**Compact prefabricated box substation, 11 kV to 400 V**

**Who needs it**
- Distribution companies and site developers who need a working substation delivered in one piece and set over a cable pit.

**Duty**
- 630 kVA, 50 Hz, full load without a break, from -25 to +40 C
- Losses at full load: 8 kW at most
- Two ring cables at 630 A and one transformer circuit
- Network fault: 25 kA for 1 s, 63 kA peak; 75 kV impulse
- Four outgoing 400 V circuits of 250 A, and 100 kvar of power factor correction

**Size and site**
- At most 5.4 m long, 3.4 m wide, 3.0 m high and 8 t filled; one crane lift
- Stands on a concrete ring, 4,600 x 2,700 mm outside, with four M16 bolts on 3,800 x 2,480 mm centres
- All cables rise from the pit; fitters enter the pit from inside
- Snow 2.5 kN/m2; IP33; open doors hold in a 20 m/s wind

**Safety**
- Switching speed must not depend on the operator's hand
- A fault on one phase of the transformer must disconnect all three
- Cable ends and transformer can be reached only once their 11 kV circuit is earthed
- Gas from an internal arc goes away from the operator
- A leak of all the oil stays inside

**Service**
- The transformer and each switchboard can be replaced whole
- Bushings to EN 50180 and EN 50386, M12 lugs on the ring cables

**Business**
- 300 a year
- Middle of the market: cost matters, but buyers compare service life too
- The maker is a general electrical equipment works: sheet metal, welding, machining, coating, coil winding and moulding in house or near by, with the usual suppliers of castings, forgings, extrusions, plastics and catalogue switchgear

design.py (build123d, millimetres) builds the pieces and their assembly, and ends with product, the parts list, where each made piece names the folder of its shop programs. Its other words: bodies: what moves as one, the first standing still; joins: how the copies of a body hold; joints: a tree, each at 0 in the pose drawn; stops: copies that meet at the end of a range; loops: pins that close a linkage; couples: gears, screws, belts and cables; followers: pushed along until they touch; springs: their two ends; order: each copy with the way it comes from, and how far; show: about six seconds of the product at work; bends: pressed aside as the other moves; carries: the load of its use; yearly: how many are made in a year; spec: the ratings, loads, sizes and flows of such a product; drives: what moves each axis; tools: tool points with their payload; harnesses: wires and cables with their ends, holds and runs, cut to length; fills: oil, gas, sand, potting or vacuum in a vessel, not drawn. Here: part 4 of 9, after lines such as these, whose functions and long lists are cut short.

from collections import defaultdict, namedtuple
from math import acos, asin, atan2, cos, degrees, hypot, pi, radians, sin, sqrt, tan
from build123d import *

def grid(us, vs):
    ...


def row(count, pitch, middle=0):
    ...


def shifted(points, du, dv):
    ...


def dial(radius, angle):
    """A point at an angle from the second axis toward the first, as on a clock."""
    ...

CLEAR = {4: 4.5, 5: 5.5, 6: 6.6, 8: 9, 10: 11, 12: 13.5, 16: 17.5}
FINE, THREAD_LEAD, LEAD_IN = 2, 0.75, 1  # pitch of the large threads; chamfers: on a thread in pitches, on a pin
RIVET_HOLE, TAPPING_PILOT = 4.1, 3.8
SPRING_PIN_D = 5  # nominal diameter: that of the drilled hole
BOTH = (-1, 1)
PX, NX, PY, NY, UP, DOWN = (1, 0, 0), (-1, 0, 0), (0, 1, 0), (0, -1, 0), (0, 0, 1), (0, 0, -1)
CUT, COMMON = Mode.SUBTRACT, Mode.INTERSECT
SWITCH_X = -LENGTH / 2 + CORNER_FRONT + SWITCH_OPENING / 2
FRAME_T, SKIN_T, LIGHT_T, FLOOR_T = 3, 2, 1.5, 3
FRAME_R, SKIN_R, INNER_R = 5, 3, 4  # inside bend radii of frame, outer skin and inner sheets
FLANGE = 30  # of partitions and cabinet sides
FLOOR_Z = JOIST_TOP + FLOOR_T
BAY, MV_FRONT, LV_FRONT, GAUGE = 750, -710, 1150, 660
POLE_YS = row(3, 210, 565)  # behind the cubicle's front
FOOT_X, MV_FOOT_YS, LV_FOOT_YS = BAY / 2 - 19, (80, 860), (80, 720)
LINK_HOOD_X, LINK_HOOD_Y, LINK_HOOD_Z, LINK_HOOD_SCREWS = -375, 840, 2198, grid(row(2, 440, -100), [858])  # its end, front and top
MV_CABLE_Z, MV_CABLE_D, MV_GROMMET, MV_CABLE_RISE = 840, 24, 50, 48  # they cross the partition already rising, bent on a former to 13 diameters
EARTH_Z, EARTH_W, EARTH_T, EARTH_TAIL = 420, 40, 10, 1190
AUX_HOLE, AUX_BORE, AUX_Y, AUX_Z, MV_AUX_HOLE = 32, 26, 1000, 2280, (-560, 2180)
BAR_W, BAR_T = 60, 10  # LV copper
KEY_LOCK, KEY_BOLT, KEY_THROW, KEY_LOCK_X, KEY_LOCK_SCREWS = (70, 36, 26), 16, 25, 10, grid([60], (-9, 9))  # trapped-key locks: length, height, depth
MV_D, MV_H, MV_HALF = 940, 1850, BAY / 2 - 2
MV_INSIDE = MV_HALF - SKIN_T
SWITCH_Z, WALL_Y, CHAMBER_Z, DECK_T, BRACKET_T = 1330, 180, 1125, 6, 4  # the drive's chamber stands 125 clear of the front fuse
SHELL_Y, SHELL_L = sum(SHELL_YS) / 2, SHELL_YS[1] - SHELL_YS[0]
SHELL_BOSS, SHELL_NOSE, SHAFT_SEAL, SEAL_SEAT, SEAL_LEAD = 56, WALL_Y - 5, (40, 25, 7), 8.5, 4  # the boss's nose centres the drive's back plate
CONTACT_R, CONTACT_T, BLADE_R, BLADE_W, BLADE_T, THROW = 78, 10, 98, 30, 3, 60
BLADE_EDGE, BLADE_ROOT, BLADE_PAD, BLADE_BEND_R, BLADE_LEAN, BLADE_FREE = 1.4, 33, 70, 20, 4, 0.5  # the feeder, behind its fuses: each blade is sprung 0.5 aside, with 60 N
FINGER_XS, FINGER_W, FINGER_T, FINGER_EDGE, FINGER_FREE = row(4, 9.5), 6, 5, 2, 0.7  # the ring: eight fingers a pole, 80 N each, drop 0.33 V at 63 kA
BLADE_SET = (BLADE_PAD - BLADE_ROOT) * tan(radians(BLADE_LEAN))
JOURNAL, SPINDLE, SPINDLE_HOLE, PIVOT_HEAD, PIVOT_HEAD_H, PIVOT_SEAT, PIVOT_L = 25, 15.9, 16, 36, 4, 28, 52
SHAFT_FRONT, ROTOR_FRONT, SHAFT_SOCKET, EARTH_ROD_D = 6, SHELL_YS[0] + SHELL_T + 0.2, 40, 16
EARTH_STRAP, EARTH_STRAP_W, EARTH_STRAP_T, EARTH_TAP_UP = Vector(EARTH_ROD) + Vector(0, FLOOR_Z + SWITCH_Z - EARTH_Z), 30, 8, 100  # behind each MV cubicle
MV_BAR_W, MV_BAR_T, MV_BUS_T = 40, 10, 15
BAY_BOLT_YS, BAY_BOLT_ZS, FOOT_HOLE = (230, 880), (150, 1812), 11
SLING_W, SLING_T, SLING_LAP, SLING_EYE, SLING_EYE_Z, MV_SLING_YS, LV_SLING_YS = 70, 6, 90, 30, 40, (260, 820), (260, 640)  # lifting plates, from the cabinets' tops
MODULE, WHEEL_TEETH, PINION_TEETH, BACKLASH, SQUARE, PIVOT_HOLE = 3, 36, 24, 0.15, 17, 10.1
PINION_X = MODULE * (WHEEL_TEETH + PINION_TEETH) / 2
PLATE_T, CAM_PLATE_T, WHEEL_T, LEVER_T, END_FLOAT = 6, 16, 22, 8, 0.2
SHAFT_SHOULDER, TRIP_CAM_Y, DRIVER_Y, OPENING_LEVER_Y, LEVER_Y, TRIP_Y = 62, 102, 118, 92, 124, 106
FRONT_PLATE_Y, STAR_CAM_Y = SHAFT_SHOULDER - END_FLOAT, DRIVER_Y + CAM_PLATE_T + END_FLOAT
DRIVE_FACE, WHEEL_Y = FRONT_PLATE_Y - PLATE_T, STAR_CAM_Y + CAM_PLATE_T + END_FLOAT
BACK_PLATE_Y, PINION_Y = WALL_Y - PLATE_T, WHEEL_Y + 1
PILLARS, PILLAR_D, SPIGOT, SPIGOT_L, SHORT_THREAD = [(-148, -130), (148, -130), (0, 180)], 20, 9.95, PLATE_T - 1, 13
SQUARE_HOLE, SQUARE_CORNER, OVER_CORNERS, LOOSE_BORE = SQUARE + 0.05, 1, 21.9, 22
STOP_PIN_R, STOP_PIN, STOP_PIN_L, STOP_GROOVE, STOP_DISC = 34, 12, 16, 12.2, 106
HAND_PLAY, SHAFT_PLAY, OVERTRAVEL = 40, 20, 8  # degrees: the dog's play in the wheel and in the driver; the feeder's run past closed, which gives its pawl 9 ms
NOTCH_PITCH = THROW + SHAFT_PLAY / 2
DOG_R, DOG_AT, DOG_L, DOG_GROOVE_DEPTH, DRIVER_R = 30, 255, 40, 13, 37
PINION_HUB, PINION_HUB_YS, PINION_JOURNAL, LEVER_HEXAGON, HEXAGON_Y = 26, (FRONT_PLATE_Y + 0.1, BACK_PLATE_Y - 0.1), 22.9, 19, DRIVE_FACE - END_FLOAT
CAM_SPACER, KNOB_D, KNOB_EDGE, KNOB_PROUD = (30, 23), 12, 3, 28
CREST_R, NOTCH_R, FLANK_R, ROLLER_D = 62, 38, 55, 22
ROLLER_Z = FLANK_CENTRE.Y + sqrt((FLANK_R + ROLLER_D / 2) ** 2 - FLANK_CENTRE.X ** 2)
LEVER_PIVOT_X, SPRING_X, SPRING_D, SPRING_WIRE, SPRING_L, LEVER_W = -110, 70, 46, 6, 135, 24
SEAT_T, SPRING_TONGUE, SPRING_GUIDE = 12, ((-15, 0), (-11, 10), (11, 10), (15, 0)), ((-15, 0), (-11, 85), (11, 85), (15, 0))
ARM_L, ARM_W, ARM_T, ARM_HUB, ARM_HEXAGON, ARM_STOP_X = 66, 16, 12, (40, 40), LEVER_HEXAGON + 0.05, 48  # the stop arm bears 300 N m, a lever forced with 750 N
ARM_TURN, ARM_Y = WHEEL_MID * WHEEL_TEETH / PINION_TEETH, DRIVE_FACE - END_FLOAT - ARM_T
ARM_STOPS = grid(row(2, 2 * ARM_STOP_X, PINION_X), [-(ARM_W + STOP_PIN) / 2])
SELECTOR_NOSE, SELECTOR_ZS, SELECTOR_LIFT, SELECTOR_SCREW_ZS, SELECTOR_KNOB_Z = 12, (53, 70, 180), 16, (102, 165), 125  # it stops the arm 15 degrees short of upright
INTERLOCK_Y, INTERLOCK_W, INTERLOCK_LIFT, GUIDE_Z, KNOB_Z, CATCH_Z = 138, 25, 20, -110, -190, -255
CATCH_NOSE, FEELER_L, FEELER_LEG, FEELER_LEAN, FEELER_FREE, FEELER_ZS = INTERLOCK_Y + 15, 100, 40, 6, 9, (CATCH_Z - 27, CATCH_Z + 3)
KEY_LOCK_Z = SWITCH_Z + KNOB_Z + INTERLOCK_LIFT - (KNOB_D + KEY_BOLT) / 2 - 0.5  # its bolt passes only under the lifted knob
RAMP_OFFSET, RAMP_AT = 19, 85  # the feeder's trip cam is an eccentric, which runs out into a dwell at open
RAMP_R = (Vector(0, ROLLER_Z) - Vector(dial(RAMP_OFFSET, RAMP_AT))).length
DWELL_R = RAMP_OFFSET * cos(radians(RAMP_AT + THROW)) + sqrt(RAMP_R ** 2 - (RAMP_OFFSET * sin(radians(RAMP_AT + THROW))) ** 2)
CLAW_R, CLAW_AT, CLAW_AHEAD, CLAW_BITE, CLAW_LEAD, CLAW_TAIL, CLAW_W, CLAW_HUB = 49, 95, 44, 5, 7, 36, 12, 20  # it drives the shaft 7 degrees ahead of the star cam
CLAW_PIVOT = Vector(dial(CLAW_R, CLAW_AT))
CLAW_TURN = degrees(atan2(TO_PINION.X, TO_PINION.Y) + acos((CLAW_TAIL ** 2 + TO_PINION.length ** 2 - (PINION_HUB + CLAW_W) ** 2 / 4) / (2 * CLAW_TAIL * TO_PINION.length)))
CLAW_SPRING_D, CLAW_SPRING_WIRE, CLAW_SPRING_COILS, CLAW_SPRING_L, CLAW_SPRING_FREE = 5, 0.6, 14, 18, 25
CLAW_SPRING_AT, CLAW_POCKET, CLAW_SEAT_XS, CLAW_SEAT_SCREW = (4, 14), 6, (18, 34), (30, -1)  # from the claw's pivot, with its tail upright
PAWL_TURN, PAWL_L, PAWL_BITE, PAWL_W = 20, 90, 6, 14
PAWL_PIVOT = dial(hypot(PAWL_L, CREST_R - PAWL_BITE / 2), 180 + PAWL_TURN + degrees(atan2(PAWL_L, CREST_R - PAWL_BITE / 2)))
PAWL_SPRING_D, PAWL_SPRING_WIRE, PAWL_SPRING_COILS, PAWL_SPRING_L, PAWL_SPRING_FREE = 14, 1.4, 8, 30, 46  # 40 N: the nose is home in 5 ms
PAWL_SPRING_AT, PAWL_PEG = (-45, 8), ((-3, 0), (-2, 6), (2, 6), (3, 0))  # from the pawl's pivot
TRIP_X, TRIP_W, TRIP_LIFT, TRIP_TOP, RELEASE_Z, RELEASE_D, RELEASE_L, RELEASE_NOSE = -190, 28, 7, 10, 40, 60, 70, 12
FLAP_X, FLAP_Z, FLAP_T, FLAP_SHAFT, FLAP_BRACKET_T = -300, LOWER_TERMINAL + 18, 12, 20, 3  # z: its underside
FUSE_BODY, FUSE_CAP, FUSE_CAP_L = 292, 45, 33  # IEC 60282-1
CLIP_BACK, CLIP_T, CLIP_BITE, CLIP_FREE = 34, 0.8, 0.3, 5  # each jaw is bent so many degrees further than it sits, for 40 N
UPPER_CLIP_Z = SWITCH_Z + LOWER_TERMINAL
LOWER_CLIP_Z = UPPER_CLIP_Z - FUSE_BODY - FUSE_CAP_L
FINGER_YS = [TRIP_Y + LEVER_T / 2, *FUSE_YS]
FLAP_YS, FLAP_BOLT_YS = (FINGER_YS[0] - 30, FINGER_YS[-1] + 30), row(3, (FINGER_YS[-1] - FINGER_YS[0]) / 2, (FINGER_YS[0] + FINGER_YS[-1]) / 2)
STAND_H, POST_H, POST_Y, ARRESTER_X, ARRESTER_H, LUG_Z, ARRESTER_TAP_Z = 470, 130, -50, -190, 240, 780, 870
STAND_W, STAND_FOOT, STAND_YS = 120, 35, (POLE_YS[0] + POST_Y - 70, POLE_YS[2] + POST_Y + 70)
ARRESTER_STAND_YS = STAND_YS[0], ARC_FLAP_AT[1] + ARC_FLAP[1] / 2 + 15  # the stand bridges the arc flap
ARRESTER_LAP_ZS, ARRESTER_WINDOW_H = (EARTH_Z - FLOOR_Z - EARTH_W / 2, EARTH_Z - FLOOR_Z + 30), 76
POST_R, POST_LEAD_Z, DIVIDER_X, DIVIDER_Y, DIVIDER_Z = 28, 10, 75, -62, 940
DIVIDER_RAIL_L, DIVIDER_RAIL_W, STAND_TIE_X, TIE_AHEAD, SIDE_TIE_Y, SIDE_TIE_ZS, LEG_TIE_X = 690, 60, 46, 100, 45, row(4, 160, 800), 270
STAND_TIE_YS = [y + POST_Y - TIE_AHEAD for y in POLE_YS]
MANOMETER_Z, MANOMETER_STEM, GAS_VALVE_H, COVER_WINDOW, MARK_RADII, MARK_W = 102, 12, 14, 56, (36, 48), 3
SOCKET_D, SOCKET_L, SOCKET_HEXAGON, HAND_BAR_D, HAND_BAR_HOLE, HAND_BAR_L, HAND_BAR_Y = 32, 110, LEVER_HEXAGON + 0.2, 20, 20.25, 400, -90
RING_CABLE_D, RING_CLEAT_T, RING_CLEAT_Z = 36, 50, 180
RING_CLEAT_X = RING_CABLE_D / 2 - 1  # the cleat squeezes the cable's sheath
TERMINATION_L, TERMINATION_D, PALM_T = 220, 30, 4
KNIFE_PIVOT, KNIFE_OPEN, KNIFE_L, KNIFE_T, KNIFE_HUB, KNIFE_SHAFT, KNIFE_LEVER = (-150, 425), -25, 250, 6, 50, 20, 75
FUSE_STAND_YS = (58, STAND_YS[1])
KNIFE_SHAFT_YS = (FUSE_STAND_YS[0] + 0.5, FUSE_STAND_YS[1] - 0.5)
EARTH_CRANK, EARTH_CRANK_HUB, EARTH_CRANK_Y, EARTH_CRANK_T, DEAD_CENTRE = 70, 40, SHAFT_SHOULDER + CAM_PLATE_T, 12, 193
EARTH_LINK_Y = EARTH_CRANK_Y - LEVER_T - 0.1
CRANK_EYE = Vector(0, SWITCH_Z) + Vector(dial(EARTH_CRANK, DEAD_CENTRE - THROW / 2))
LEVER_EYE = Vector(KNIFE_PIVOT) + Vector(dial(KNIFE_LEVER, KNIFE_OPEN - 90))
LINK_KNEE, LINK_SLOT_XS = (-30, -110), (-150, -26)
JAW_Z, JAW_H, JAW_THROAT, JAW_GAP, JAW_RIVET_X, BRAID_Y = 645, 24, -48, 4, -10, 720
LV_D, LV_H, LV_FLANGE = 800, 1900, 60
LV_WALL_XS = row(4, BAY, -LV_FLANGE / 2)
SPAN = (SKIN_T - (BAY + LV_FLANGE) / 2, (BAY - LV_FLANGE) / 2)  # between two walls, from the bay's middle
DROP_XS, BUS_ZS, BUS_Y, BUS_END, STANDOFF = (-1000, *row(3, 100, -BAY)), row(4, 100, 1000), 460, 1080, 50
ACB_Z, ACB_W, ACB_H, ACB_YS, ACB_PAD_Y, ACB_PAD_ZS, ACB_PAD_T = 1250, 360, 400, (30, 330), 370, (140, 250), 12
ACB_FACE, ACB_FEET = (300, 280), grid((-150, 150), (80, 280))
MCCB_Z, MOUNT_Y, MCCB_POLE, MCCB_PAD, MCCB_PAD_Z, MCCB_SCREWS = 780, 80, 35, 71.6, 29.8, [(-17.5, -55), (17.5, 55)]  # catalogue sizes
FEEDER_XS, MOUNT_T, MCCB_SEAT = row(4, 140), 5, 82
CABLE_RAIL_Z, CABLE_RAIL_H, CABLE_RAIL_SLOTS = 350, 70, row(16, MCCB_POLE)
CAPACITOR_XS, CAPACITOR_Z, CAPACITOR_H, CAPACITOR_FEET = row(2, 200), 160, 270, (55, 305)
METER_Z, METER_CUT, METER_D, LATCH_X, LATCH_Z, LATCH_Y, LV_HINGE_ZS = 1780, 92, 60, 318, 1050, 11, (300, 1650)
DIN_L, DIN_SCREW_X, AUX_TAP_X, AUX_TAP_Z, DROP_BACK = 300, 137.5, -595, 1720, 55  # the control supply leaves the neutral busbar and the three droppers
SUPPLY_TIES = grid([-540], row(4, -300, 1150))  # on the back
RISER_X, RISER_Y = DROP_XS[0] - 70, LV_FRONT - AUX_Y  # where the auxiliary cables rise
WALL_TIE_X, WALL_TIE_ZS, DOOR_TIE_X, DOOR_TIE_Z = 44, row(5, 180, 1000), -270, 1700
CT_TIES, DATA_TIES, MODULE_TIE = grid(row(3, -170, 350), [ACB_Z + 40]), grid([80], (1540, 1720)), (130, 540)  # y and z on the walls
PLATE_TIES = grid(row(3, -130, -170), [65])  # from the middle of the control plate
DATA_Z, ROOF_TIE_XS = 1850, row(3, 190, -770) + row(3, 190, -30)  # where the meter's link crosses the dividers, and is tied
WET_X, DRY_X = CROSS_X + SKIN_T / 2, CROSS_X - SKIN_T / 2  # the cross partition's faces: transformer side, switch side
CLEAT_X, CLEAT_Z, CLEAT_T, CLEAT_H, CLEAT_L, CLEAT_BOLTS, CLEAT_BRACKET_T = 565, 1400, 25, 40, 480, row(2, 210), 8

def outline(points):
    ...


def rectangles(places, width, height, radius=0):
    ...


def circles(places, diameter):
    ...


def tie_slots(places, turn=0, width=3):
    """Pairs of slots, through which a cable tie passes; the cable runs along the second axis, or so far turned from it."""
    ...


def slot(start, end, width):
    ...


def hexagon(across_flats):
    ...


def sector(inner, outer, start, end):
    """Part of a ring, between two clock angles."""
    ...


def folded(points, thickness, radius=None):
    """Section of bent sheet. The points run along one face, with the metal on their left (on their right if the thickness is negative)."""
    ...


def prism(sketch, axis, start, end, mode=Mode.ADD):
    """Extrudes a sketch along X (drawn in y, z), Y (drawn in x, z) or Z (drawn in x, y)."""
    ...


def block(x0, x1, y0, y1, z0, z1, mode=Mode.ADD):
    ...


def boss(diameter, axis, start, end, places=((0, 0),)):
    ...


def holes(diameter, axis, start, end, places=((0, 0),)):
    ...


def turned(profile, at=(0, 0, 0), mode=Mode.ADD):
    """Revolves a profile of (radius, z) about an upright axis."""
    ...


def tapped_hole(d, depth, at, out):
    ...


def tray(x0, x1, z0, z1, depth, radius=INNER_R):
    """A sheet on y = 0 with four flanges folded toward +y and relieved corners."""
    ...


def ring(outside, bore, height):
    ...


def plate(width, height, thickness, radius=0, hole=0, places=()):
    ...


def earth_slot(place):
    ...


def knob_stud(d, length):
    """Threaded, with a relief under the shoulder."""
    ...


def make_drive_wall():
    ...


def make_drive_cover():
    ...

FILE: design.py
def blade(width, thickness, edge):
    """Its arms lean from the rotor on to the contacts; its round edges lead it on to them."""
    arm = [(BLADE_ROOT, BLADE_SET), (BLADE_PAD, 0), (BLADE_R, 0)]
    with BuildPart() as part:
        with BuildLine():
            FilletPolyline(*[(0, s * y, z + thickness / 2) for s in BOTH for y, z in arm[::s]], radius=BLADE_BEND_R)
        with BuildSketch(Plane.XZ.offset(BLADE_R)):
            add(rectangles([(0, thickness / 2)], width, thickness, edge))
        sweep()
    return part.part


def make_switch_blade():
    return blade(BLADE_W, BLADE_T, BLADE_EDGE)


def make_contact_finger():
    """Each is its own contact spring and makes its own spot; it runs on contact grease."""
    return blade(FINGER_W, FINGER_T, FINGER_EDGE)


def cast_rotor(xs, width, thickness, edge):
    front, rear = ROTOR_FRONT, 2 * SHELL_Y - ROTOR_FRONT
    with BuildPart() as part:
        boss(48, "Y", front, rear)
        for y in POLE_YS:
            boss(2 * BLADE_ROOT - 4, "Y", y - 28, y + 28)
        prism(rectangles(grid(xs, [y + s * (CONTACT_T / 2 + BLADE_SET + thickness / 2) for y in POLE_YS for s in BOTH]), width, thickness, edge), "Z", -40, 40, CUT)
        prism(rectangles([(0, 0)], SQUARE + 0.1, SQUARE + 0.1), "Y", front, front + SHAFT_SOCKET + 2, CUT)
        holes(SPINDLE_HOLE, "Y", rear - 26, rear)
    return part.part


def make_rotor():
    return cast_rotor([0], BLADE_W, BLADE_T, BLADE_EDGE)


def make_ring_rotor():
    return cast_rotor(FINGER_XS, FINGER_W, FINGER_T, FINGER_EDGE)


def make_rotor_pivot():
    with BuildPart() as part:
        boss(PIVOT_HEAD, "Z", 0, PIVOT_HEAD_H)
        boss(JOURNAL, "Z", -PIVOT_SEAT, 0)
        boss(SPINDLE, "Z", -PIVOT_L, 0)
        chamfer(part.edges().sort_by(Axis.Z)[0], LEAD_IN)
    return part.part


def make_switch_shaft():
    """Star cam and wheel run on its round middle. A cone leads the seal's lips on to the journal."""
    rear = ROTOR_FRONT + SHAFT_SOCKET
    journal = [(0, WHEEL_Y + WHEEL_T + END_FLOAT), (JOURNAL / 2, WHEEL_Y + WHEEL_T + END_FLOAT), (JOURNAL / 2, ROTOR_FRONT - SEAL_LEAD), (OVER_CORNERS / 2, ROTOR_FRONT), (0, ROTOR_FRONT)]
    with BuildPart() as part:
        boss(OVER_CORNERS, "Y", SHAFT_SHOULDER, rear)
        prism(rectangles([(0, 0)], SQUARE, SQUARE), "Y", SHAFT_SHOULDER, rear, COMMON)
        boss(OVER_CORNERS, "Y", DRIVER_Y + CAM_PLATE_T, BACK_PLATE_Y)
        revolve(outline(journal), Axis.Y)
        boss(SPINDLE, "Y", SHAFT_FRONT, SHAFT_SHOULDER)
        chamfer(part.edges().sort_by(Axis.Y)[0], LEAD_IN)
        tapped_hole(5, SHORT_THREAD, (0, SHAFT_FRONT, 0), NY)
    return part.part


# ---------------------------------------------------------------- Spring drive
def gear(teeth):
    """Involute teeth, 20 degrees; one tooth lies on +x."""
    pitch = MODULE * teeth / 2
    base, root, tip = pitch * cos(radians(20)), pitch - 1.25 * MODULE, pitch + MODULE

    def half(radius):
        roll = acos(min(base / radius, 1))
        return degrees(pi / 2 / teeth - BACKLASH / 2 / pitch + tan(radians(20)) - radians(20) - tan(roll) + roll)
    radii = [base + (tip - base) * k / 4 for k in range(5)]
    with BuildSketch() as sketch:
        with BuildLine():
            for angle in (90 + 360 * k / teeth for k in range(teeth)):
                for s in BOTH:
                    Line(dial(root, angle + s * half(base)), dial(base, angle + s * half(base)))
                    Spline(*[dial(r, angle + s * half(r)) for r in radii])
                ThreePointArc(*[dial(tip, angle + s * half(tip)) for s in (-1, 0, 1)])
                ThreePointArc(dial(root, angle + half(base)), dial(root, angle + 180 / teeth), dial(root, angle + 360 / teeth - half(base)))
        make_face()
    return sketch.sketch


def drive_plate(shaft):
    prism(rectangles([(0, 45)], 320, 390, 10), "Y", 0, PLATE_T)
    holes(shaft, "Y", 0, PLATE_T)
    holes(PINION_JOURNAL + 0.1, "Y", 0, PLATE_T, [(PINION_X, 0)])
    holes(MANOMETER_STEM + 2, "Y", 0, PLATE_T, [(0, MANOMETER_Z)])


def make_drive_back_plate():
    with BuildPart() as part:
        drive_plate(SHELL_BOSS + 0.2)
        holes(10, "Y", 0, PLATE_T, [*PILLARS, PAWL_PIVOT, (LEVER_PIVOT_X, ROLLER_Z), (-LEVER_PIVOT_X, ROLLER_Z), (0, GUIDE_Z)])
    return part.part


def make_drive_front_plate():
    with BuildPart() as part:
        drive_plate(SPINDLE_HOLE)
        holes(CLEAR[8], "Y", 0, PLATE_T, PILLARS)
        holes(STOP_PIN, "Y", 0, PLATE_T, [(0, -STOP_PIN_R), *ARM_STOPS])
        holes(8, "Y", 0, PLATE_T, grid([PINION_X], SELECTOR_SCREW_ZS))
    return part.part


def pillar(front):
    """Its spigot is plug-welded in the back plate; its other end, at y = front, is tapped."""
    length = BACK_PLATE_Y - front
    with BuildPart() as part:
        boss(PILLAR_D, "Z", 0, length)
        boss(SPIGOT, "Z", -SPIGOT_L, 0)
        tapped_hole(8, SHORT_THREAD, (0, 0, length), UP)
    return part.part


def make_drive_pillar():
    return pillar(FRONT_PLATE_Y)


def make_lever_pillar():
    return pillar(LEVER_Y + LEVER_T + 0.1)


def make_guide_pillar():
    return pillar(INTERLOCK_Y + LEVER_T + 0.1)


def make_opening_lever_pillar():
    return pillar(OPENING_LEVER_Y + LEVER_T + 0.1)


def make_pawl_pillar():
    return pillar(TRIP_Y + LEVER_T + 0.1)


def spring_seat(lever_y):
    """Its long tongue guides the spring from inside, so that it can't buckle."""
    axis = lever_y + LEVER_T / 2
    tip, tongue = axis - SPRING_D / 2 - 3, [(axis + u, -v) for u, v in SPRING_GUIDE]
    with BuildPart() as part:
        prism(outline([(tip, 12), (tip, 0), *tongue, (BACK_PLATE_Y, 0), (BACK_PLATE_Y, 34)]), "X", -SEAT_T / 2, SEAT_T / 2)
    return part.part


def make_spring_seat():
    return spring_seat(LEVER_Y)


def make_opening_spring_seat():
    return spring_seat(OPENING_LEVER_Y)


def pin_groove(radius, start, end):
    """The way of a pin between two clock angles."""
    with BuildSketch() as sketch:
        add(sector(radius - STOP_GROOVE / 2, radius + STOP_GROOVE / 2, start, end))
        add(circles([dial(radius, start), dial(radius, end)], STOP_GROOVE))
    return sketch.sketch


def square_hole(thickness=CAM_PLATE_T):
    prism(rectangles([(0, 0)], SQUARE_HOLE, SQUARE_HOLE, SQUARE_CORNER), "Y", 0, thickness, CUT)


def make_switch_wheel():
    with BuildPart() as part:
        prism(gear(WHEEL_TEETH), "Y", 0, WHEEL_T)
        holes(LOOSE_BORE, "Y", 0, WHEEL_T)
        prism(Rot(0, 0, 180 / WHEEL_TEETH) * pin_groove(DOG_R, DOG_AT, DOG_AT + HAND_PLAY), "Y", 0, DOG_GROOVE_DEPTH, CUT)  # the wheel sits half a tooth round
    return part.part


def make_operating_pinion():
    with BuildPart() as part:
        prism(gear(PINION_TEETH), "Y", PINION_Y, WHEEL_Y + WHEEL_T)
        boss(PINION_HUB, "Y", *PINION_HUB_YS)
        boss(PINION_JOURNAL, "Y", HEXAGON_Y, WALL_Y)
        prism(hexagon(LEVER_HEXAGON), "Y", SHAFT_FRONT, HEXAGON_Y)  # takes the stop arm and the operating lever's socket
        holes(SPRING_PIN_D, "X", -PINION_HUB, PINION_HUB, [(ARM_Y + ARM_T / 2, 0)])
    return part.part


def make_stop_arm():
    """The operating shaft's hexagon turns it; the cross pin only keeps it on. It meets the selector at open and a stop pin at each end."""
    with BuildPart() as part:
        prism(rectangles([(0, 0)], *ARM_HUB, 8), "Y", 0, ARM_T)
        prism(rectangles([(0, ARM_L / 2)], ARM_W, ARM_L, 2), "Y", 0, ARM_T)
        prism(hexagon(ARM_HEXAGON), "Y", 0, ARM_T, CUT)
        holes(SPRING_PIN_D, "X", -ARM_HUB[0] / 2, ARM_HUB[0] / 2, [(ARM_T / 2, 0)])
    return part.part


def make_selector():
    """It drops into the stop arm's way, and must be held up to take the lever from the switching side to the earthing side, or back."""
    (tip, neck, top), nose, half = SELECTOR_ZS, SELECTOR_NOSE / 2, TRIP_W / 2
    with BuildPart() as part:
        prism(outline([(s * x, z) for s in BOTH for x, z in ((nose, tip), (nose + 3, neck), (half, neck + 5), (half, top))[::s]]), "Y", 0, LEVER_T)
        for z in SELECTOR_SCREW_ZS:
            prism(slot((0, z), (0, z - SELECTOR_LIFT), 10.2), "Y", 0, LEVER_T, CUT)
        holes(8, "Y", 0, LEVER_T, [(0, SELECTOR_KNOB_Z)])
    return part.part

def make_star_cam():
    """The roller drops into a notch at closed, open and earthed; the interlock bar finds its slot only at earthed. The tapped holes take the feeder's claw."""
    crests = [dial(CREST_R, angle) for angle in row(4, NOTCH_PITCH, -NOTCH_PITCH)]
    gate = rectangles([(0, -CREST_R)], INTERLOCK_W + 2, 2 * INTERLOCK_LIFT + 6, 3)
    with BuildSketch() as profile:
        with BuildLine():
            for before, angle, behind in zip(crests, row(3, NOTCH_PITCH, -NOTCH_PITCH), crests[1:]):
                RadiusArc(before, dial(NOTCH_R, angle), FLANK_R)
                RadiusArc(dial(NOTCH_R, angle), behind, FLANK_R)
            ThreePointArc(crests[-1], dial(CREST_R, 180 - NOTCH_PITCH), crests[0])
        make_face()
        fillet(profile.vertices().sort_by_distance((0, 0, 0))[:3], 6)
        add(Rot(0, 0, 2 * NOTCH_PITCH) * gate, mode=CUT)
        fillet(profile.vertices().sort_by_distance(crests[-1])[0], 1.5)
    with BuildPart() as part:
        prism(profile.sketch, "Y", 0, CAM_PLATE_T)
        holes(LOOSE_BORE, "Y", 0, CAM_PLATE_T)
        holes(STOP_PIN, "Y", 0, CAM_PLATE_T, [dial(DOG_R, DOG_AT)])
        holes(8, "Y", 0, CAM_PLATE_T, [CLAW_PIVOT, CLAW_PIVOT + Vector(CLAW_SEAT_SCREW).rotate(Axis.Z, -CLAW_TURN)])
    return part.part


def driver(lead):
    """A disc on the shaft's square, with a gap for the dog; the shaft can run so many degrees ahead of the star cam."""
    start, end, flank = DOG_AT - lead, DOG_AT + SHAFT_PLAY, degrees(asin(STOP_GROOVE / 2 / DOG_R))
    boss(2 * DRIVER_R, "Y", 0, CAM_PLATE_T)
    prism(sector(DOG_R - STOP_GROOVE / 2 - 1, CREST_R, start - flank, end + flank), "Y", 0, CAM_PLATE_T, CUT)
    square_hole()


def make_ring_driver():
    with BuildPart() as part:
        driver(0)
    return part.part


def make_feeder_driver():
    """Only the claw can close it, by the step in its rim; its long gap lets it fly open whatever the lever does."""
    with BuildPart() as part:
        driver(THROW)
        prism(Rot(0, 0, CLAW_AHEAD - CLAW_AT - CLAW_LEAD) * rectangles([(DRIVER_R / 2, DRIVER_R)], DRIVER_R, 2 * CLAW_BITE), "Y", 0, CAM_PLATE_T, CUT)
    return part.part


def stop_disc(overtravel):
    with BuildPart() as part:
        boss(STOP_DISC, "Y", 0, CAM_PLATE_T)
        prism(pin_groove(STOP_PIN_R, 180 - 2 * THROW, 180 + overtravel), "Y", 0, CAM_PLATE_T, CUT)
        square_hole()
    return part.part


def make_stop_disc():
    return stop_disc(0)


def make_feeder_stop_disc():
    return stop_disc(OVERTRAVEL)


def make_trip_cam():
    """At closed the opening spring's roller stands high on the ramp, and the pawl holds the end of the rim."""
    rim = sector(SQUARE, CREST_R, THROW, 180 + PAWL_TURN)
    with BuildSketch() as profile:
        with Locations(dial(RAMP_OFFSET, RAMP_AT)):
            Circle(RAMP_R - ROLLER_D / 2)
        Circle(CREST_R - 1, mode=COMMON)
        Circle(DWELL_R - ROLLER_D / 2)
        add(rim)
    with BuildPart() as part:
        prism(profile.sketch, "Y", 0, CAM_PLATE_T)
        square_hole()
    return part.part


def make_cam_spacer():
    return ring(*CAM_SPACER, DRIVER_Y - EARTH_CRANK_Y)


def make_crank_spacer():
    return ring(*CAM_SPACER, TRIP_CAM_Y - EARTH_CRANK_Y - EARTH_CRANK_T)


def make_roller_lever():
    half, end = LEVER_W / 2, SPRING_X + SPRING_D / 2 + 1
    with BuildPart() as part:
        boss(LEVER_W, "Y", 0, LEVER_T, [(LEVER_PIVOT_X, 0)])
        prism(outline([(LEVER_PIVOT_X, -half), (end, -half), (end, half), (end - SPRING_D - 4, half), (0, half + 8), (LEVER_PIVOT_X, half)]), "Y", 0, LEVER_T)
        prism(outline([(SPRING_X + u, LEVER_W / 2 + v) for u, v in SPRING_TONGUE]), "Y", 0, LEVER_T)  # centres the spring
        holes(PIVOT_HOLE, "Y", 0, LEVER_T, [(LEVER_PIVOT_X, 0)])
        holes(10, "Y", 0, LEVER_T)
    return part.part


def make_cam_roller():
    with BuildPart() as part:
        turned([(0, -12), (5, -12), (5, 0), (8, 0), (8, 2), (ROLLER_D / 2, 2), (ROLLER_D / 2, 14), (0, 14)])
    return part.part


def make_drive_spring():
    return ring(SPRING_D, SPRING_D - 2 * SPRING_WIRE, SPRING_L)


def make_position_disc():
    with BuildPart() as part:
        add(ring(64, CLEAR[5], FRAME_T))
        prism(rectangles([(0, s * 18) for s in BOTH], 5, 18), "Z", 0, FRAME_T, CUT)  # in line with the blades
    return part.part


def make_interlock_bar():
    with BuildPart() as part:
        block(-INTERLOCK_W / 2, INTERLOCK_W / 2, 0, LEVER_T, CATCH_Z - 15, -CREST_R - 0.5)
        prism(slot((0, GUIDE_Z), (0, GUIDE_Z - INTERLOCK_LIFT), 10.2), "Y", 0, LEVER_T, CUT)
        holes(8, "Y", 0, LEVER_T, [(0, KNOB_Z)])
    return part.part


def make_door_feeler():
    """The door's catch holds this leaf back. As the door opens, its hook springs under the lifted bar, which then keeps the switch at earthed."""
    front, top = CATCH_NOSE - 0.4, CHAMBER_Z - SWITCH_Z
    rear = front + FEELER_L * tan(radians(FEELER_LEAN))
    with BuildPart() as part:
        prism(folded([(0, front + 13), (0, front), (FEELER_L, rear), (FEELER_L + 5 + FEELER_LEG, rear)], CLIP_T, 4), "Z", *FEELER_ZS)
        prism(folded([(rear - 25, top), (rear + CLIP_T, top), (rear + CLIP_T, FEELER_ZS[0])], -CLIP_T, 4), "X", FEELER_L + 5, FEELER_L + 5 + FEELER_LEG)
    return part.part


def slide_knob(depth):
    with BuildPart() as part:
        boss(KNOB_D, "Z", 0, depth + KNOB_PROUD)
        fillet(part.edges().sort_by(Axis.Z)[-1], KNOB_EDGE)
        knob_stud(8, LEVER_T)
    return part.part


def make_interlock_knob():
    """For the interlock bars and the trip bar."""
    return slide_knob(INTERLOCK_Y)


def make_selector_knob():
    return slide_knob(round(DRIVE_FACE - LEVER_T))


def make_lever_socket():
    with BuildPart() as part:
        boss(SOCKET_D, "Y", -SOCKET_L, 0)
        prism(hexagon(SOCKET_HEXAGON), "Y", -SOCKET_L, 0, CUT)
        holes(HAND_BAR_HOLE, "X", -SOCKET_D, SOCKET_D, [(HAND_BAR_Y, 0)])
    return part.part


def make_lever_bar():
    with BuildPart() as part:
        boss(HAND_BAR_D, "X", -SOCKET_D / 2 - 5, HAND_BAR_L)
        chamfer(part.edges().filter_by(GeomType.CIRCLE), LEAD_IN)
    return part.part


# ---------------------------------------------------------------- The feeder's trip: a fuse's striker, the release or the knob lifts the trip bar
def make_opening_spring():
    return make_drive_spring()


def make_closing_claw():
    """It rides on the star cam and pushes the driver shut. Just past closed its tail strikes the pinion's hub, which lifts its nose out."""
    (reach, rise), floor = dial(CLAW_R, CLAW_AHEAD), DRIVER_R - CLAW_BITE
    with BuildPart() as part:
        prism(Rot(0, 0, CLAW_AHEAD) * outline([(-reach, floor - rise), (0, floor - rise), (0, CLAW_HUB / 2 - 1), (-reach, floor - rise + 8)]), "Y", 0, LEVER_T)
        prism(slot((0, 0), (0, CLAW_TAIL), CLAW_W), "Y", 0, LEVER_T)
        boss(CLAW_HUB, "Y", 0, LEVER_T)
        holes(PIVOT_HOLE, "Y", 0, LEVER_T)
        holes(CLAW_POCKET, "X", CLAW_SPRING_AT[0], CLAW_W, [(LEVER_T / 2, CLAW_SPRING_AT[1])])
    return part.part


def make_claw_spring():
    return ring(CLAW_SPRING_D, CLAW_SPRING_D - 2 * CLAW_SPRING_WIRE, CLAW_SPRING_L)


def make_claw_spring_seat():
    x, z = CLAW_SPRING_AT
    with BuildPart() as part:
        block(*CLAW_SEAT_XS, 0, LEVER_T, CLAW_SEAT_SCREW[1], z + CLAW_POCKET)
        boss(CLAW_HUB - 2, "Y", 0, LEVER_T, [CLAW_SEAT_SCREW])
        holes(CLEAR[8], "Y", 0, LEVER_T, [CLAW_SEAT_SCREW])
        holes(CLAW_POCKET, "X", x, x + CLAW_SPRING_L, [(LEVER_T / 2, z)])
    return part.part


def make_pawl():
    """Its nose is an arc about its pivot, so that the cam's push doesn't turn it."""
    tail, top = TRIP_X - PAWL_PIVOT[0], PAWL_BITE / 2
    with BuildPart() as part:
        prism(Rot(0, 0, -PAWL_TURN) * outline([(0, top), (PAWL_L + 1, top), (PAWL_L + 1, -2 * top), (PAWL_L - 20, top - PAWL_W), (0, top - PAWL_W)]), "Y", 0, LEVER_T)
        prism(circles([(0, 0)], 2 * PAWL_L), "Y", 0, LEVER_T, COMMON)
        prism(outline([(0, -8), (0, 8), (tail, 3), (tail, -3)]), "Y", 0, LEVER_T)
        prism(Pos(PAWL_SPRING_AT) * outline([(-9, -8), (-9, 0), *PAWL_PEG, (9, 0), (9, -8)]), "Y", 0, LEVER_T)  # seat of its spring
        boss(FLAP_T, "Y", 0, LEVER_T, [(tail, 0)])
        boss(LEVER_W + 2, "Y", 0, LEVER_T)
        holes(PIVOT_HOLE, "Y", 0, LEVER_T)
    return part.part


def make_pawl_spring():
    return ring(PAWL_SPRING_D, PAWL_SPRING_D - 2 * PAWL_SPRING_WIRE, PAWL_SPRING_L)


def make_pawl_spring_seat():
    axis = FINGER_YS[0]
    tip, tongue = axis - PAWL_SPRING_D / 2 - 3, [(axis - 4, 0), (axis - 3, -15), (axis + 3, -15), (axis + 4, 0)]
    with BuildPart() as part:
        prism(outline([(tip, 10), (tip, 0), *tongue, (BACK_PLATE_Y, 0), (BACK_PLATE_Y, 20)]), "X", -PLATE_T / 2, PLATE_T / 2)
    return part.part


def make_trip_bar():
    """The flap's tab lies in its lower notch. The upper one only lifts the pawl's tail: the pawl rides on the cam and drops in without the bar."""
    half, jaw = TRIP_W / 2, FLAP_T / 2 + 0.2
    with BuildPart() as part:
        block(-half, half, 0, LEVER_T, FLAP_Z - 12, TRIP_TOP)
        block(-7, half, 0, LEVER_T, PAWL_PIVOT[1] - FLAP_T / 2, PAWL_PIVOT[1] + jaw + TRIP_LIFT + 4, CUT)
        prism(outline([(x, FLAP_Z + FLAP_T / 2 + s * z) for s in BOTH for x, z in ((-half, jaw + 2), (-3, jaw), (6, jaw))[::s]]), "Y", 0, LEVER_T, CUT)
        holes(8, "Y", 0, LEVER_T, [(0, KNOB_Z)])
        tapped_hole(5, SHORT_THREAD, (0, LEVER_T / 2, TRIP_TOP), UP)
    return part.part


def make_release_bracket():
    axis = FINGER_YS[0]
    with BuildPart() as part:
        prism(folded([(axis - 28, 0), (WALL_Y, 0), (WALL_Y, -45)], -BRACKET_T), "X", -RELEASE_D / 2, RELEASE_D / 2)
        holes(22.5, "Z", -BRACKET_T, 0, [(0, axis)])
    return part.part


def make_trip_release():
    with BuildPart() as part:
        boss(RELEASE_D, "Z", 0, RELEASE_L)
        boss(22, "Z", -RELEASE_NOSE, 0)
        holes(10.1, "Z", -RELEASE_NOSE, 5)
        holes(20.1, "Z", 5, 40 + TRIP_LIFT)
    return part.part


def make_release_plunger():
    with BuildPart() as part:
        boss(20, "Z", 5, 40)
        boss(10, "Z", TRIP_TOP - RELEASE_Z, 5)
        boss(5, "Z", TRIP_TOP - RELEASE_Z - 10, 0)
    return part.part


def make_flap_shaft():
    with BuildPart() as part:
        block(-FLAP_SHAFT / 2, FLAP_SHAFT / 2, *FLAP_YS, -FLAP_SHAFT / 2, FLAP_SHAFT / 2)
        holes(8, "Z", -FLAP_SHAFT / 2, FLAP_SHAFT / 2, grid([0], FLAP_BOLT_YS))
        for y, out in zip(FLAP_YS, (NY, PY)):
            tapped_hole(6, SHORT_THREAD, (0, y, 0), out)
    return part.part


def make_striker_flap():
    """A finger over each fuse, and a short one for the trip bar."""
    edge = FLAP_SHAFT / 2 + 5
    fingers = [p for y, reach in zip(FINGER_YS, (TRIP_X + 3, 15, 15, 15)) for p in ((edge, y - 30), (reach - FLAP_X, y - 12), (reach - FLAP_X, y + 12), (edge, y + 30))]
    sharp = outline([(-edge, FLAP_YS[0]), *fingers, (-edge, FLAP_YS[1])])
    with BuildSketch() as comb:
        add(sharp)
        fillet(comb.vertices(), 8)
    with BuildPart() as part:
        prism(comb.sketch, "Z", 0, FLAP_T)
        holes(CLEAR[8], "Z", 0, FLAP_T, grid([0], FLAP_BOLT_YS))
    return part.part


def make_flap_bracket():
    front, rear, wall = FLAP_YS[0] - 0.5, FLAP_YS[1] + 0.5, FLAP_BRACKET_T - MV_INSIDE - FLAP_X
    with BuildPart() as part:
        prism(folded([(15, front), (wall, front), (wall, rear), (15, rear)], FLAP_BRACKET_T), "Z", -20, 20)
        holes(8.2, "Y", front - FLAP_BRACKET_T, rear + FLAP_BRACKET_T)
    return part.part


def make_feeder_drive_wall():
    with BuildPart() as part:
        add(make_drive_wall())
        prism(rectangles([(TRIP_X, FINGER_YS[0])], TRIP_W + 0.5, LEVER_T + 0.5), "Z", CHAMBER_Z, CHAMBER_Z + SKIN_T, CUT)
        prism(slot(*grid(LINK_SLOT_XS, [EARTH_LINK_Y + LEVER_T / 2]), LEVER_T + 3), "Z", CHAMBER_Z, CHAMBER_Z + SKIN_T, CUT)
    return part.part


def make_feeder_drive_cover():
    with BuildPart() as part:
        add(make_drive_cover())
        prism(slot((TRIP_X, SWITCH_Z + KNOB_Z), (TRIP_X, SWITCH_Z + KNOB_Z + TRIP_LIFT), KNOB_D + 2), "Y", -SKIN_T, 0, CUT)
        holes(CLEAR[5], "Y", -SKIN_T, 0, shifted(KEY_LOCK_SCREWS, KEY_LOCK_X, KEY_LOCK_Z))
    return part.part


# ---------------------------------------------------------------- Earthing switch under the fuses
def make_earthing_crank():
    """From closed to open it only passes through its dead centre; from open to earthed it lifts the link."""
    eye = (CRANK_EYE.X, CRANK_EYE.Y - SWITCH_Z)
    with BuildPart() as part:
        boss(EARTH_CRANK_HUB, "Y", 0, EARTH_CRANK_T)
        prism(slot((0, 0), eye, LEVER_W), "Y", 0, EARTH_CRANK_T)
        square_hole(EARTH_CRANK_T)
        holes(8, "Y", 0, EARTH_CRANK_T, [eye])
    return part.part


def make_earthing_link():
    """It hangs from the origin; its knee clears the interlock's knob."""
    eyes = [(0, 0), (0, -(CRANK_EYE - LEVER_EYE).length)]
    with BuildSketch() as sketch:
        with BuildLine():
            FilletPolyline(eyes[0], LINK_KNEE, eyes[1], radius=100)
            offset(amount=LEVER_W / 2)
        make_face()
    with BuildPart() as part:
        prism(sketch.sketch, "Y", 0, LEVER_T)
        holes(PIVOT_HOLE, "Y", 0, LEVER_T, eyes)
    return part.part


def make_earthing_shaft():
    half = KNIFE_SHAFT / 2
    with BuildPart() as part:
        block(-half, half, *KNIFE_SHAFT_YS, -half, half)
        holes(8, "Z", -half, half, [(0, BRAID_Y)])
        for y, out in zip(KNIFE_SHAFT_YS, (NY, PY)):
            tapped_hole(8, SHORT_THREAD, (0, y, 0), out)
    return part.part


def shaft_arm(end, thickness):
    boss(KNIFE_HUB, "Y", 0, thickness)
    prism(slot((0, 0), end, LEVER_W), "Y", 0, thickness)
    prism(rectangles([(0, 0)], KNIFE_SHAFT + 0.2, KNIFE_SHAFT + 0.2), "Y", 0, thickness, CUT)


def make_earthing_lever():
    with BuildPart() as part:
        shaft_arm((-KNIFE_LEVER, 0), EARTH_CRANK_T)
        holes(8, "Y", 0, EARTH_CRANK_T, [(-KNIFE_LEVER, 0)])
    return part.part


def make_earthing_knife():
    with BuildPart() as part:
        shaft_arm((0, KNIFE_L), KNIFE_T)
    return part.part


def make_earthing_jaw():
    """It wraps round the fuse bracket; the knife springs its lips apart."""
    face, edge = CONTACT_T / 2, MV_BAR_W / 2 + 2.5
    leg = [(JAW_THROAT - 14, 7), (JAW_THROAT, JAW_GAP / 2), (-edge, face), (edge, face)]
    with BuildPart() as part:
        prism(folded(leg + [(x, -y) for x, y in leg[::-1]], CLIP_T, 2), "Z", -JAW_H / 2, JAW_H / 2)
        holes(RIVET_HOLE, "Y", -CONTACT_T, CONTACT_T, [(JAW_RIVET_X, 0)])
    return part.part


# ---------------------------------------------------------------- MV bars, fuses and arresters
def make_mv_busbar():
    return plate(2 * BAY + MV_BAR_W, MV_BAR_W, MV_BUS_T, 0, CLEAR[10], grid(row(3, BAY), [0]))


def make_cabinet_earth_bar():
    with BuildPart() as part:
        block(ARRESTER_X - BAY - 20, EARTH_TAIL + 20, -EARTH_W / 2, EARTH_W / 2, 0, EARTH_T)
        holes(8, "Z", 0, EARTH_T, grid(row(3, BAY), [0]))
        holes(12, "Z", 0, EARTH_T, grid((ARRESTER_X - BAY, EARTH_TAIL), [0]))
    return part.part


def make_cable_bar():
    """The lower end has the holes of DIN 43673; the tab is screwed to a post insulator with a divider."""
    face = -CONTACT_T / 2
    with BuildPart() as part:
        prism(rectangles([(0, (LUG_Z + UPPER_CLIP_Z) / 2)], MV_BAR_W, UPPER_CLIP_Z - LUG_Z + MV_BAR_W, 5), "Y", face - MV_BAR_T, face)
        prism(folded([(0, face), (DIVIDER_X, face), (DIVIDER_X, DIVIDER_Y - MV_BAR_W / 2)], -MV_BAR_T, 15), "Z", DIVIDER_Z - MV_BAR_W / 2, DIVIDER_Z + MV_BAR_W / 2)
        holes(CLEAR[12], "Y", face - MV_BAR_T, face, grid([0], (LUG_Z, LUG_Z + 40)))
        holes(CLEAR[10], "Y", face - MV_BAR_T, face, [(0, UPPER_CLIP_Z)])
        holes(10, "Y", face - MV_BAR_T, face, [(0, ARRESTER_TAP_Z)])
        holes(CLEAR[12], "X", DIVIDER_X - MV_BAR_T, DIVIDER_X, [(DIVIDER_Y, DIVIDER_Z)])
    return part.part


def make_divider_rail():
    height = MV_INSIDE - DIVIDER_X - POST_H
    with BuildPart() as part:
        bridge(DIVIDER_RAIL_L, height, DIVIDER_RAIL_W, BRACKET_T)
        holes(CLEAR[12], "Y", 0, height, [(y - POLE_YS[1], 0) for y in POLE_YS])
        prism(rectangles([(y - POLE_YS[1] - TIE_AHEAD, s * 4.5) for y in POLE_YS for s in BOTH], 8, 4), "Y", 0, height, CUT)
        prism(rectangles([(MV_INSIDE - LEG_TIE_X, s * 4.5) for s in BOTH], 8, 4), "X", -DIVIDER_RAIL_L, 0, CUT)
    return part.part


def make_cable_rest():
    """It stands beside the seals, and leans over to the ring cables."""
    top = RING_CLEAT_Z + CLEAT_H / 2
    with BuildPart() as part:
        prism(folded([(100, 0), (55, 0), (55, 60), (RING_CLEAT_X, top - 70), (RING_CLEAT_X, top)], -BRACKET_T), "Y", -CLEAT_L / 2, CLEAT_L / 2)
        holes(CLEAR[8], "X", RING_CLEAT_X, RING_CLEAT_X + BRACKET_T, grid(CLEAT_BOLTS, [RING_CLEAT_Z]))
    return part.part


def make_ring_cleat():
    with BuildPart() as part:
        cleat(RING_CLEAT_T, RING_CABLE_D, RING_CLEAT_X)
        for x in CLEAT_BOLTS:
            tapped_hole(8, 24, (x, 0, 0), NY)
    return part.part


def make_termination():
    """Its lug lies on z = 0, and the cable leaves toward +x."""
    body = TERMINATION_D / 2
    sheds = [p for x in row(3, 35, 125) for p in ((x - 8, body), (x, 28), (x + 3, 28), (x + 3, body))]
    with BuildPart() as part:
        prism(slot((0, 0), (18, 0), 24), "Z", 0, PALM_T)
        revolve(Pos(0, 0, PALM_T / 2) * outline([(25, 0), (25, 7), (45, 7), (60, body), *sheds, (TERMINATION_L, body), (TERMINATION_L, 0)]), Axis((0, 0, PALM_T / 2), PX))
        holes(13, "Z", 0, PALM_T)
    return part.part


def stand(front, rear, height=STAND_H):
    foot, top = 2 * SKIN_T, height - FRAME_T
    prism(folded([(front - STAND_FOOT, foot), (front, foot), (front, top), (rear, top), (rear, foot), (rear + STAND_FOOT, foot)], FRAME_T), "X", -STAND_W / 2, STAND_W / 2)
    holes(CLEAR[12], "Z", top, height, [(0, y + POST_Y) for y in POLE_YS])


def make_insulator_stand():
    with BuildPart() as part:
        stand(*ARRESTER_STAND_YS, STAND_H - EARTH_STRAP_T)
    return part.part


def make_fuse_stand():
    """An ear on each leg bears the earthing shaft."""
    with BuildPart() as part:
        stand(*FUSE_STAND_YS)
        for y, s in zip(FUSE_STAND_YS, BOTH):
            prism(slot(KNIFE_PIVOT, (0, KNIFE_PIVOT[1]), 50), "Y", y, y + s * FRAME_T)
            holes(PIVOT_HOLE + 0.2, "Y", y, y + s * FRAME_T, [KNIFE_PIVOT])
        prism(tie_slots(grid([STAND_TIE_X], STAND_TIE_YS)), "Z", STAND_H - FRAME_T, STAND_H, CUT)
    return part.part


def ribbed_post(height, core, shed, count):
    sheds = [p for z in row(count, (height - 40) / count, height / 2) for p in ((core, z - 6), (shed, z - 4), (shed, z), (core, z + 7))]
    with BuildPart() as part:
        turned([(0, 0), (core, 0), *sheds, (core, height), (0, height)])
        holes(12, "Z", 0, 24)
        holes(12, "Z", height - 24, height)
    return part.part


def make_post_insulator():
    return ribbed_post(POST_H, POST_R, 40, 4)


def make_surge_arrester():
    return ribbed_post(ARRESTER_H, 26, 48, 6)


def make_arrester_link():
    rise, face = ARRESTER_TAP_Z - STAND_H - ARRESTER_H, -CONTACT_T / 2 - MV_BAR_T - POST_Y
    with BuildPart() as part:
        prism(folded([(-16, 0), (face, 0), (face, rise)], FRAME_T), "X", -15, 15)
        prism(slot((0, rise), (-ARRESTER_X, rise), 30), "Y", face - FRAME_T, face)
        holes(CLEAR[12], "Z", 0, FRAME_T)
        holes(CLEAR[10], "Y", 0, face, [(-ARRESTER_X, rise)])
    return part.part


def make_arrester_earth_bar():
    """The three arresters stand on it. It passes through the cubicle's back and laps the cabinet's earth bar, copper on copper."""
    rear, (foot, knee) = MV_D + EARTH_STRAP_T, ARRESTER_LAP_ZS
    path = [(POLE_YS[0] + POST_Y - 30, STAND_H), (ARRESTER_STAND_YS[1] + 20, STAND_H), (rear, knee), (rear, foot)]
    with BuildPart() as part:
        prism(folded(path, -EARTH_STRAP_T, 12), "X", -EARTH_W / 2, EARTH_W / 2)
        holes(CLEAR[12], "Z", STAND_H - EARTH_STRAP_T, STAND_H, [(0, y + POST_Y) for y in POLE_YS])
        holes(CLEAR[12], "Y", MV_D, rear, [(0, EARTH_Z - FLOOR_Z)])
    return part.part


def make_fuse_bracket():
    base = STAND_H + POST_H
    with BuildPart() as part:
        prism(folded([(POST_Y - 20, 0), (CONTACT_T / 2, 0), (CONTACT_T / 2, LOWER_CLIP_Z + 20 - base)], CONTACT_T, 12), "X", -MV_BAR_W / 2, MV_BAR_W / 2)
        holes(CLEAR[12], "Z", 0, CONTACT_T, [(0, POST_Y)])
        holes(10, "Y", -CONTACT_T, CONTACT_T, [(0, LOWER_CLIP_Z - base), (0, MV_CABLE_Z - FLOOR_Z - base)])
        holes(RIVET_HOLE, "Y", -CONTACT_T, CONTACT_T, [(JAW_RIVET_X, JAW_Z - base)])
    return part.part


def make_fuse_clip():
    """Two V jaws for a 45 mm cap, IEC 60282-1; they open toward -y."""
    apex = (FUSE_CAP / 2 - CLIP_BITE) / cos(radians(30))
    neck, mouth = apex - 20 * tan(radians(30)), apex - 14 * tan(radians(30))
    jaw = [(mouth + 6, -24), (mouth, -14), (apex, 0), (neck, 20), (neck, CLIP_BACK - CLIP_T)]
    with BuildPart() as part:
        prism(folded(jaw + [(-x, y) for x, y in jaw[::-1]], -CLIP_T, 3), "Z", -14, 14)
        holes(CLEAR[10], "Y", 25, CLIP_BACK)
    return part.part


def make_hv_fuse():
    with BuildPart() as part:
        boss(56, "Z", -FUSE_BODY / 2, FUSE_BODY / 2)
        boss(FUSE_CAP, "Z", -FUSE_BODY / 2 - FUSE_CAP_L, FUSE_BODY / 2 + FUSE_CAP_L)
        holes(10, "Z", FUSE_BODY / 2 + FUSE_CAP_L - 1, FUSE_BODY)  # striker
    return part.part


# ---------------------------------------------------------------- LV board
def board_wall(window):
    """A tray that lies with the board's depth along -x."""
    with BuildPart() as part:
        tray(0, SKIN_T - LV_D, 0, LV_H - SKIN_T, LV_FLANGE)
        holes(FOOT_HOLE, "Z", 0, SKIN_T, [(-y, (LV_FLANGE + BAY) / 2 - FOOT_X) for y in LV_FOOT_YS])
        block(0.2 - LATCH_Y, -LATCH_Y - 5, 0, SKIN_T, LATCH_Z - 36, LATCH_Z + 12, CUT)  # takes the latch's tongue
        prism(tie_slots(grid([WALL_TIE_X], WALL_TIE_ZS)), "X", -SKIN_T, 0, CUT)
        prism(tie_slots([(-y, z) for y, z in DATA_TIES]), "Y", 0, SKIN_T, CUT)
        if window:
            prism(rectangles([(-BUS_Y - BAR_T / 2, sum(BUS_ZS) / 4)], 80, 420, 10), "Y", 0, SKIN_T, CUT)
            holes(AUX_HOLE, "Y", 0, SKIN_T, [(-RISER_Y, DATA_Z)])
            prism(earth_slot((-BUS_Y - EARTH_T / 2, EARTH_Z - FLOOR_Z)), "Y", 0, SKIN_T, CUT)
            prism(tie_slots([(-MODULE_TIE[0], MODULE_TIE[1])], 90), "Y", 0, SKIN_T, CUT)
    return part.part


def make_board_end():
    return board_wall(False)


def make_incomer_end():
    """The busbars are threaded in through its slots, which pass no finger."""
    with BuildPart() as part:
        add(make_board_end())
        prism(rectangles(grid([-BUS_Y - BAR_T / 2], BUS_ZS), BAR_T + 1, BAR_W + 1), "Y", 0, SKIN_T, CUT)
        prism(tie_slots([(-y, z) for y, z in CT_TIES], 90), "Y", 0, SKIN_T, CUT)
        prism(earth_slot((-BUS_Y - EARTH_T / 2, EARTH_Z - FLOOR_Z)), "Y", 0, SKIN_T, CUT)
    return part.part


def make_board_divider():
    return board_wall(True)


def make_board_back():
    with BuildPart() as part:
        prism(folded([(LV_D, 0), (LV_D, LV_H), (0, LV_H)], SKIN_T, INNER_R), "X", LV_WALL_XS[0], -LV_WALL_XS[0])
        block(DROP_XS[0] - 50, DROP_XS[3] + 50, ACB_YS[1], LV_D - 10, LV_H - SKIN_T, LV_H, CUT)
        block(SWITCH_X - DRY_X + 8, LV_WALL_XS[0], LV_FRONT - LINK_HOOD_Y - FLANGE, LV_D - 10, LV_H - SKIN_T, LV_H)  # the link hood's floor
        holes(TAPPING_PILOT, "Z", LV_H - SKIN_T, LV_H, [(SWITCH_X - x, LV_FRONT - y) for x, y in LINK_HOOD_SCREWS])
        prism(rectangles(grid([x - SLING_T / 2 for x in LV_WALL_XS[1:3]], LV_SLING_YS), SLING_T + 2, SLING_W + 2), "Z", LV_H - SKIN_T, LV_H, CUT)
        holes(AUX_HOLE, "Z", LV_H - SKIN_T, LV_H, [(RISER_X, RISER_Y)])
        prism(tie_slots(grid(ROOF_TIE_XS, [RISER_Y]), 90), "Z", LV_H - SKIN_T, LV_H, CUT)
        prism(tie_slots(SUPPLY_TIES), "Y", LV_D - SKIN_T, LV_D, CUT)
    return part.part


def cross_member(height, thickness):
    prism(folded([(35, height / 2), (0, height / 2), (0, -height / 2), (35, -height / 2)], thickness, FRAME_R), "X", *SPAN)


def make_mounting_plate():
    """One plate serves all three bays: it is tapped for the control rail, for four breakers and for one."""
    with BuildPart() as part:
        cross_member(200, MOUNT_T)
        holes(5, "Y", 0, MOUNT_T, [(s * DIN_SCREW_X, 0) for s in BOTH] + [p for x in (0, *FEEDER_XS) for p in shifted(MCCB_SCREWS, x, 0)])
        prism(tie_slots(PLATE_TIES, 90, MOUNT_T), "Y", 0, MOUNT_T, CUT)
    return part.part


def make_feeder_cable_rail():
    """The outgoing cables are strapped to it on site, so that they don't hang on the breakers."""
    with BuildPart() as part:
        cross_member(CABLE_RAIL_H, FRAME_T)
        prism(rectangles(grid(CABLE_RAIL_SLOTS, [0]), 8, 20, 3), "Y", 0, FRAME_T, CUT)
    return part.part


def shelf(thickness, hole, places):
    with BuildPart() as part:
        prism(folded([(ACB_YS[1], -40), (ACB_YS[1], 0), (ACB_YS[0], 0), (ACB_YS[0], -40)], thickness, FRAME_R), "X", *SPAN)
        holes(hole, "Z", -thickness, 0, places)
    return part.part


def make_breaker_shelf():
    with BuildPart() as part:
        add(shelf(FRAME_T, CLEAR[8], ACB_FEET))
        holes(AUX_HOLE, "Z", -FRAME_T, 0, [(RISER_X + BAY, RISER_Y)])
    return part.part


def make_capacitor_shelf():
    return shelf(MOUNT_T, 5, grid(CAPACITOR_XS, CAPACITOR_FEET))
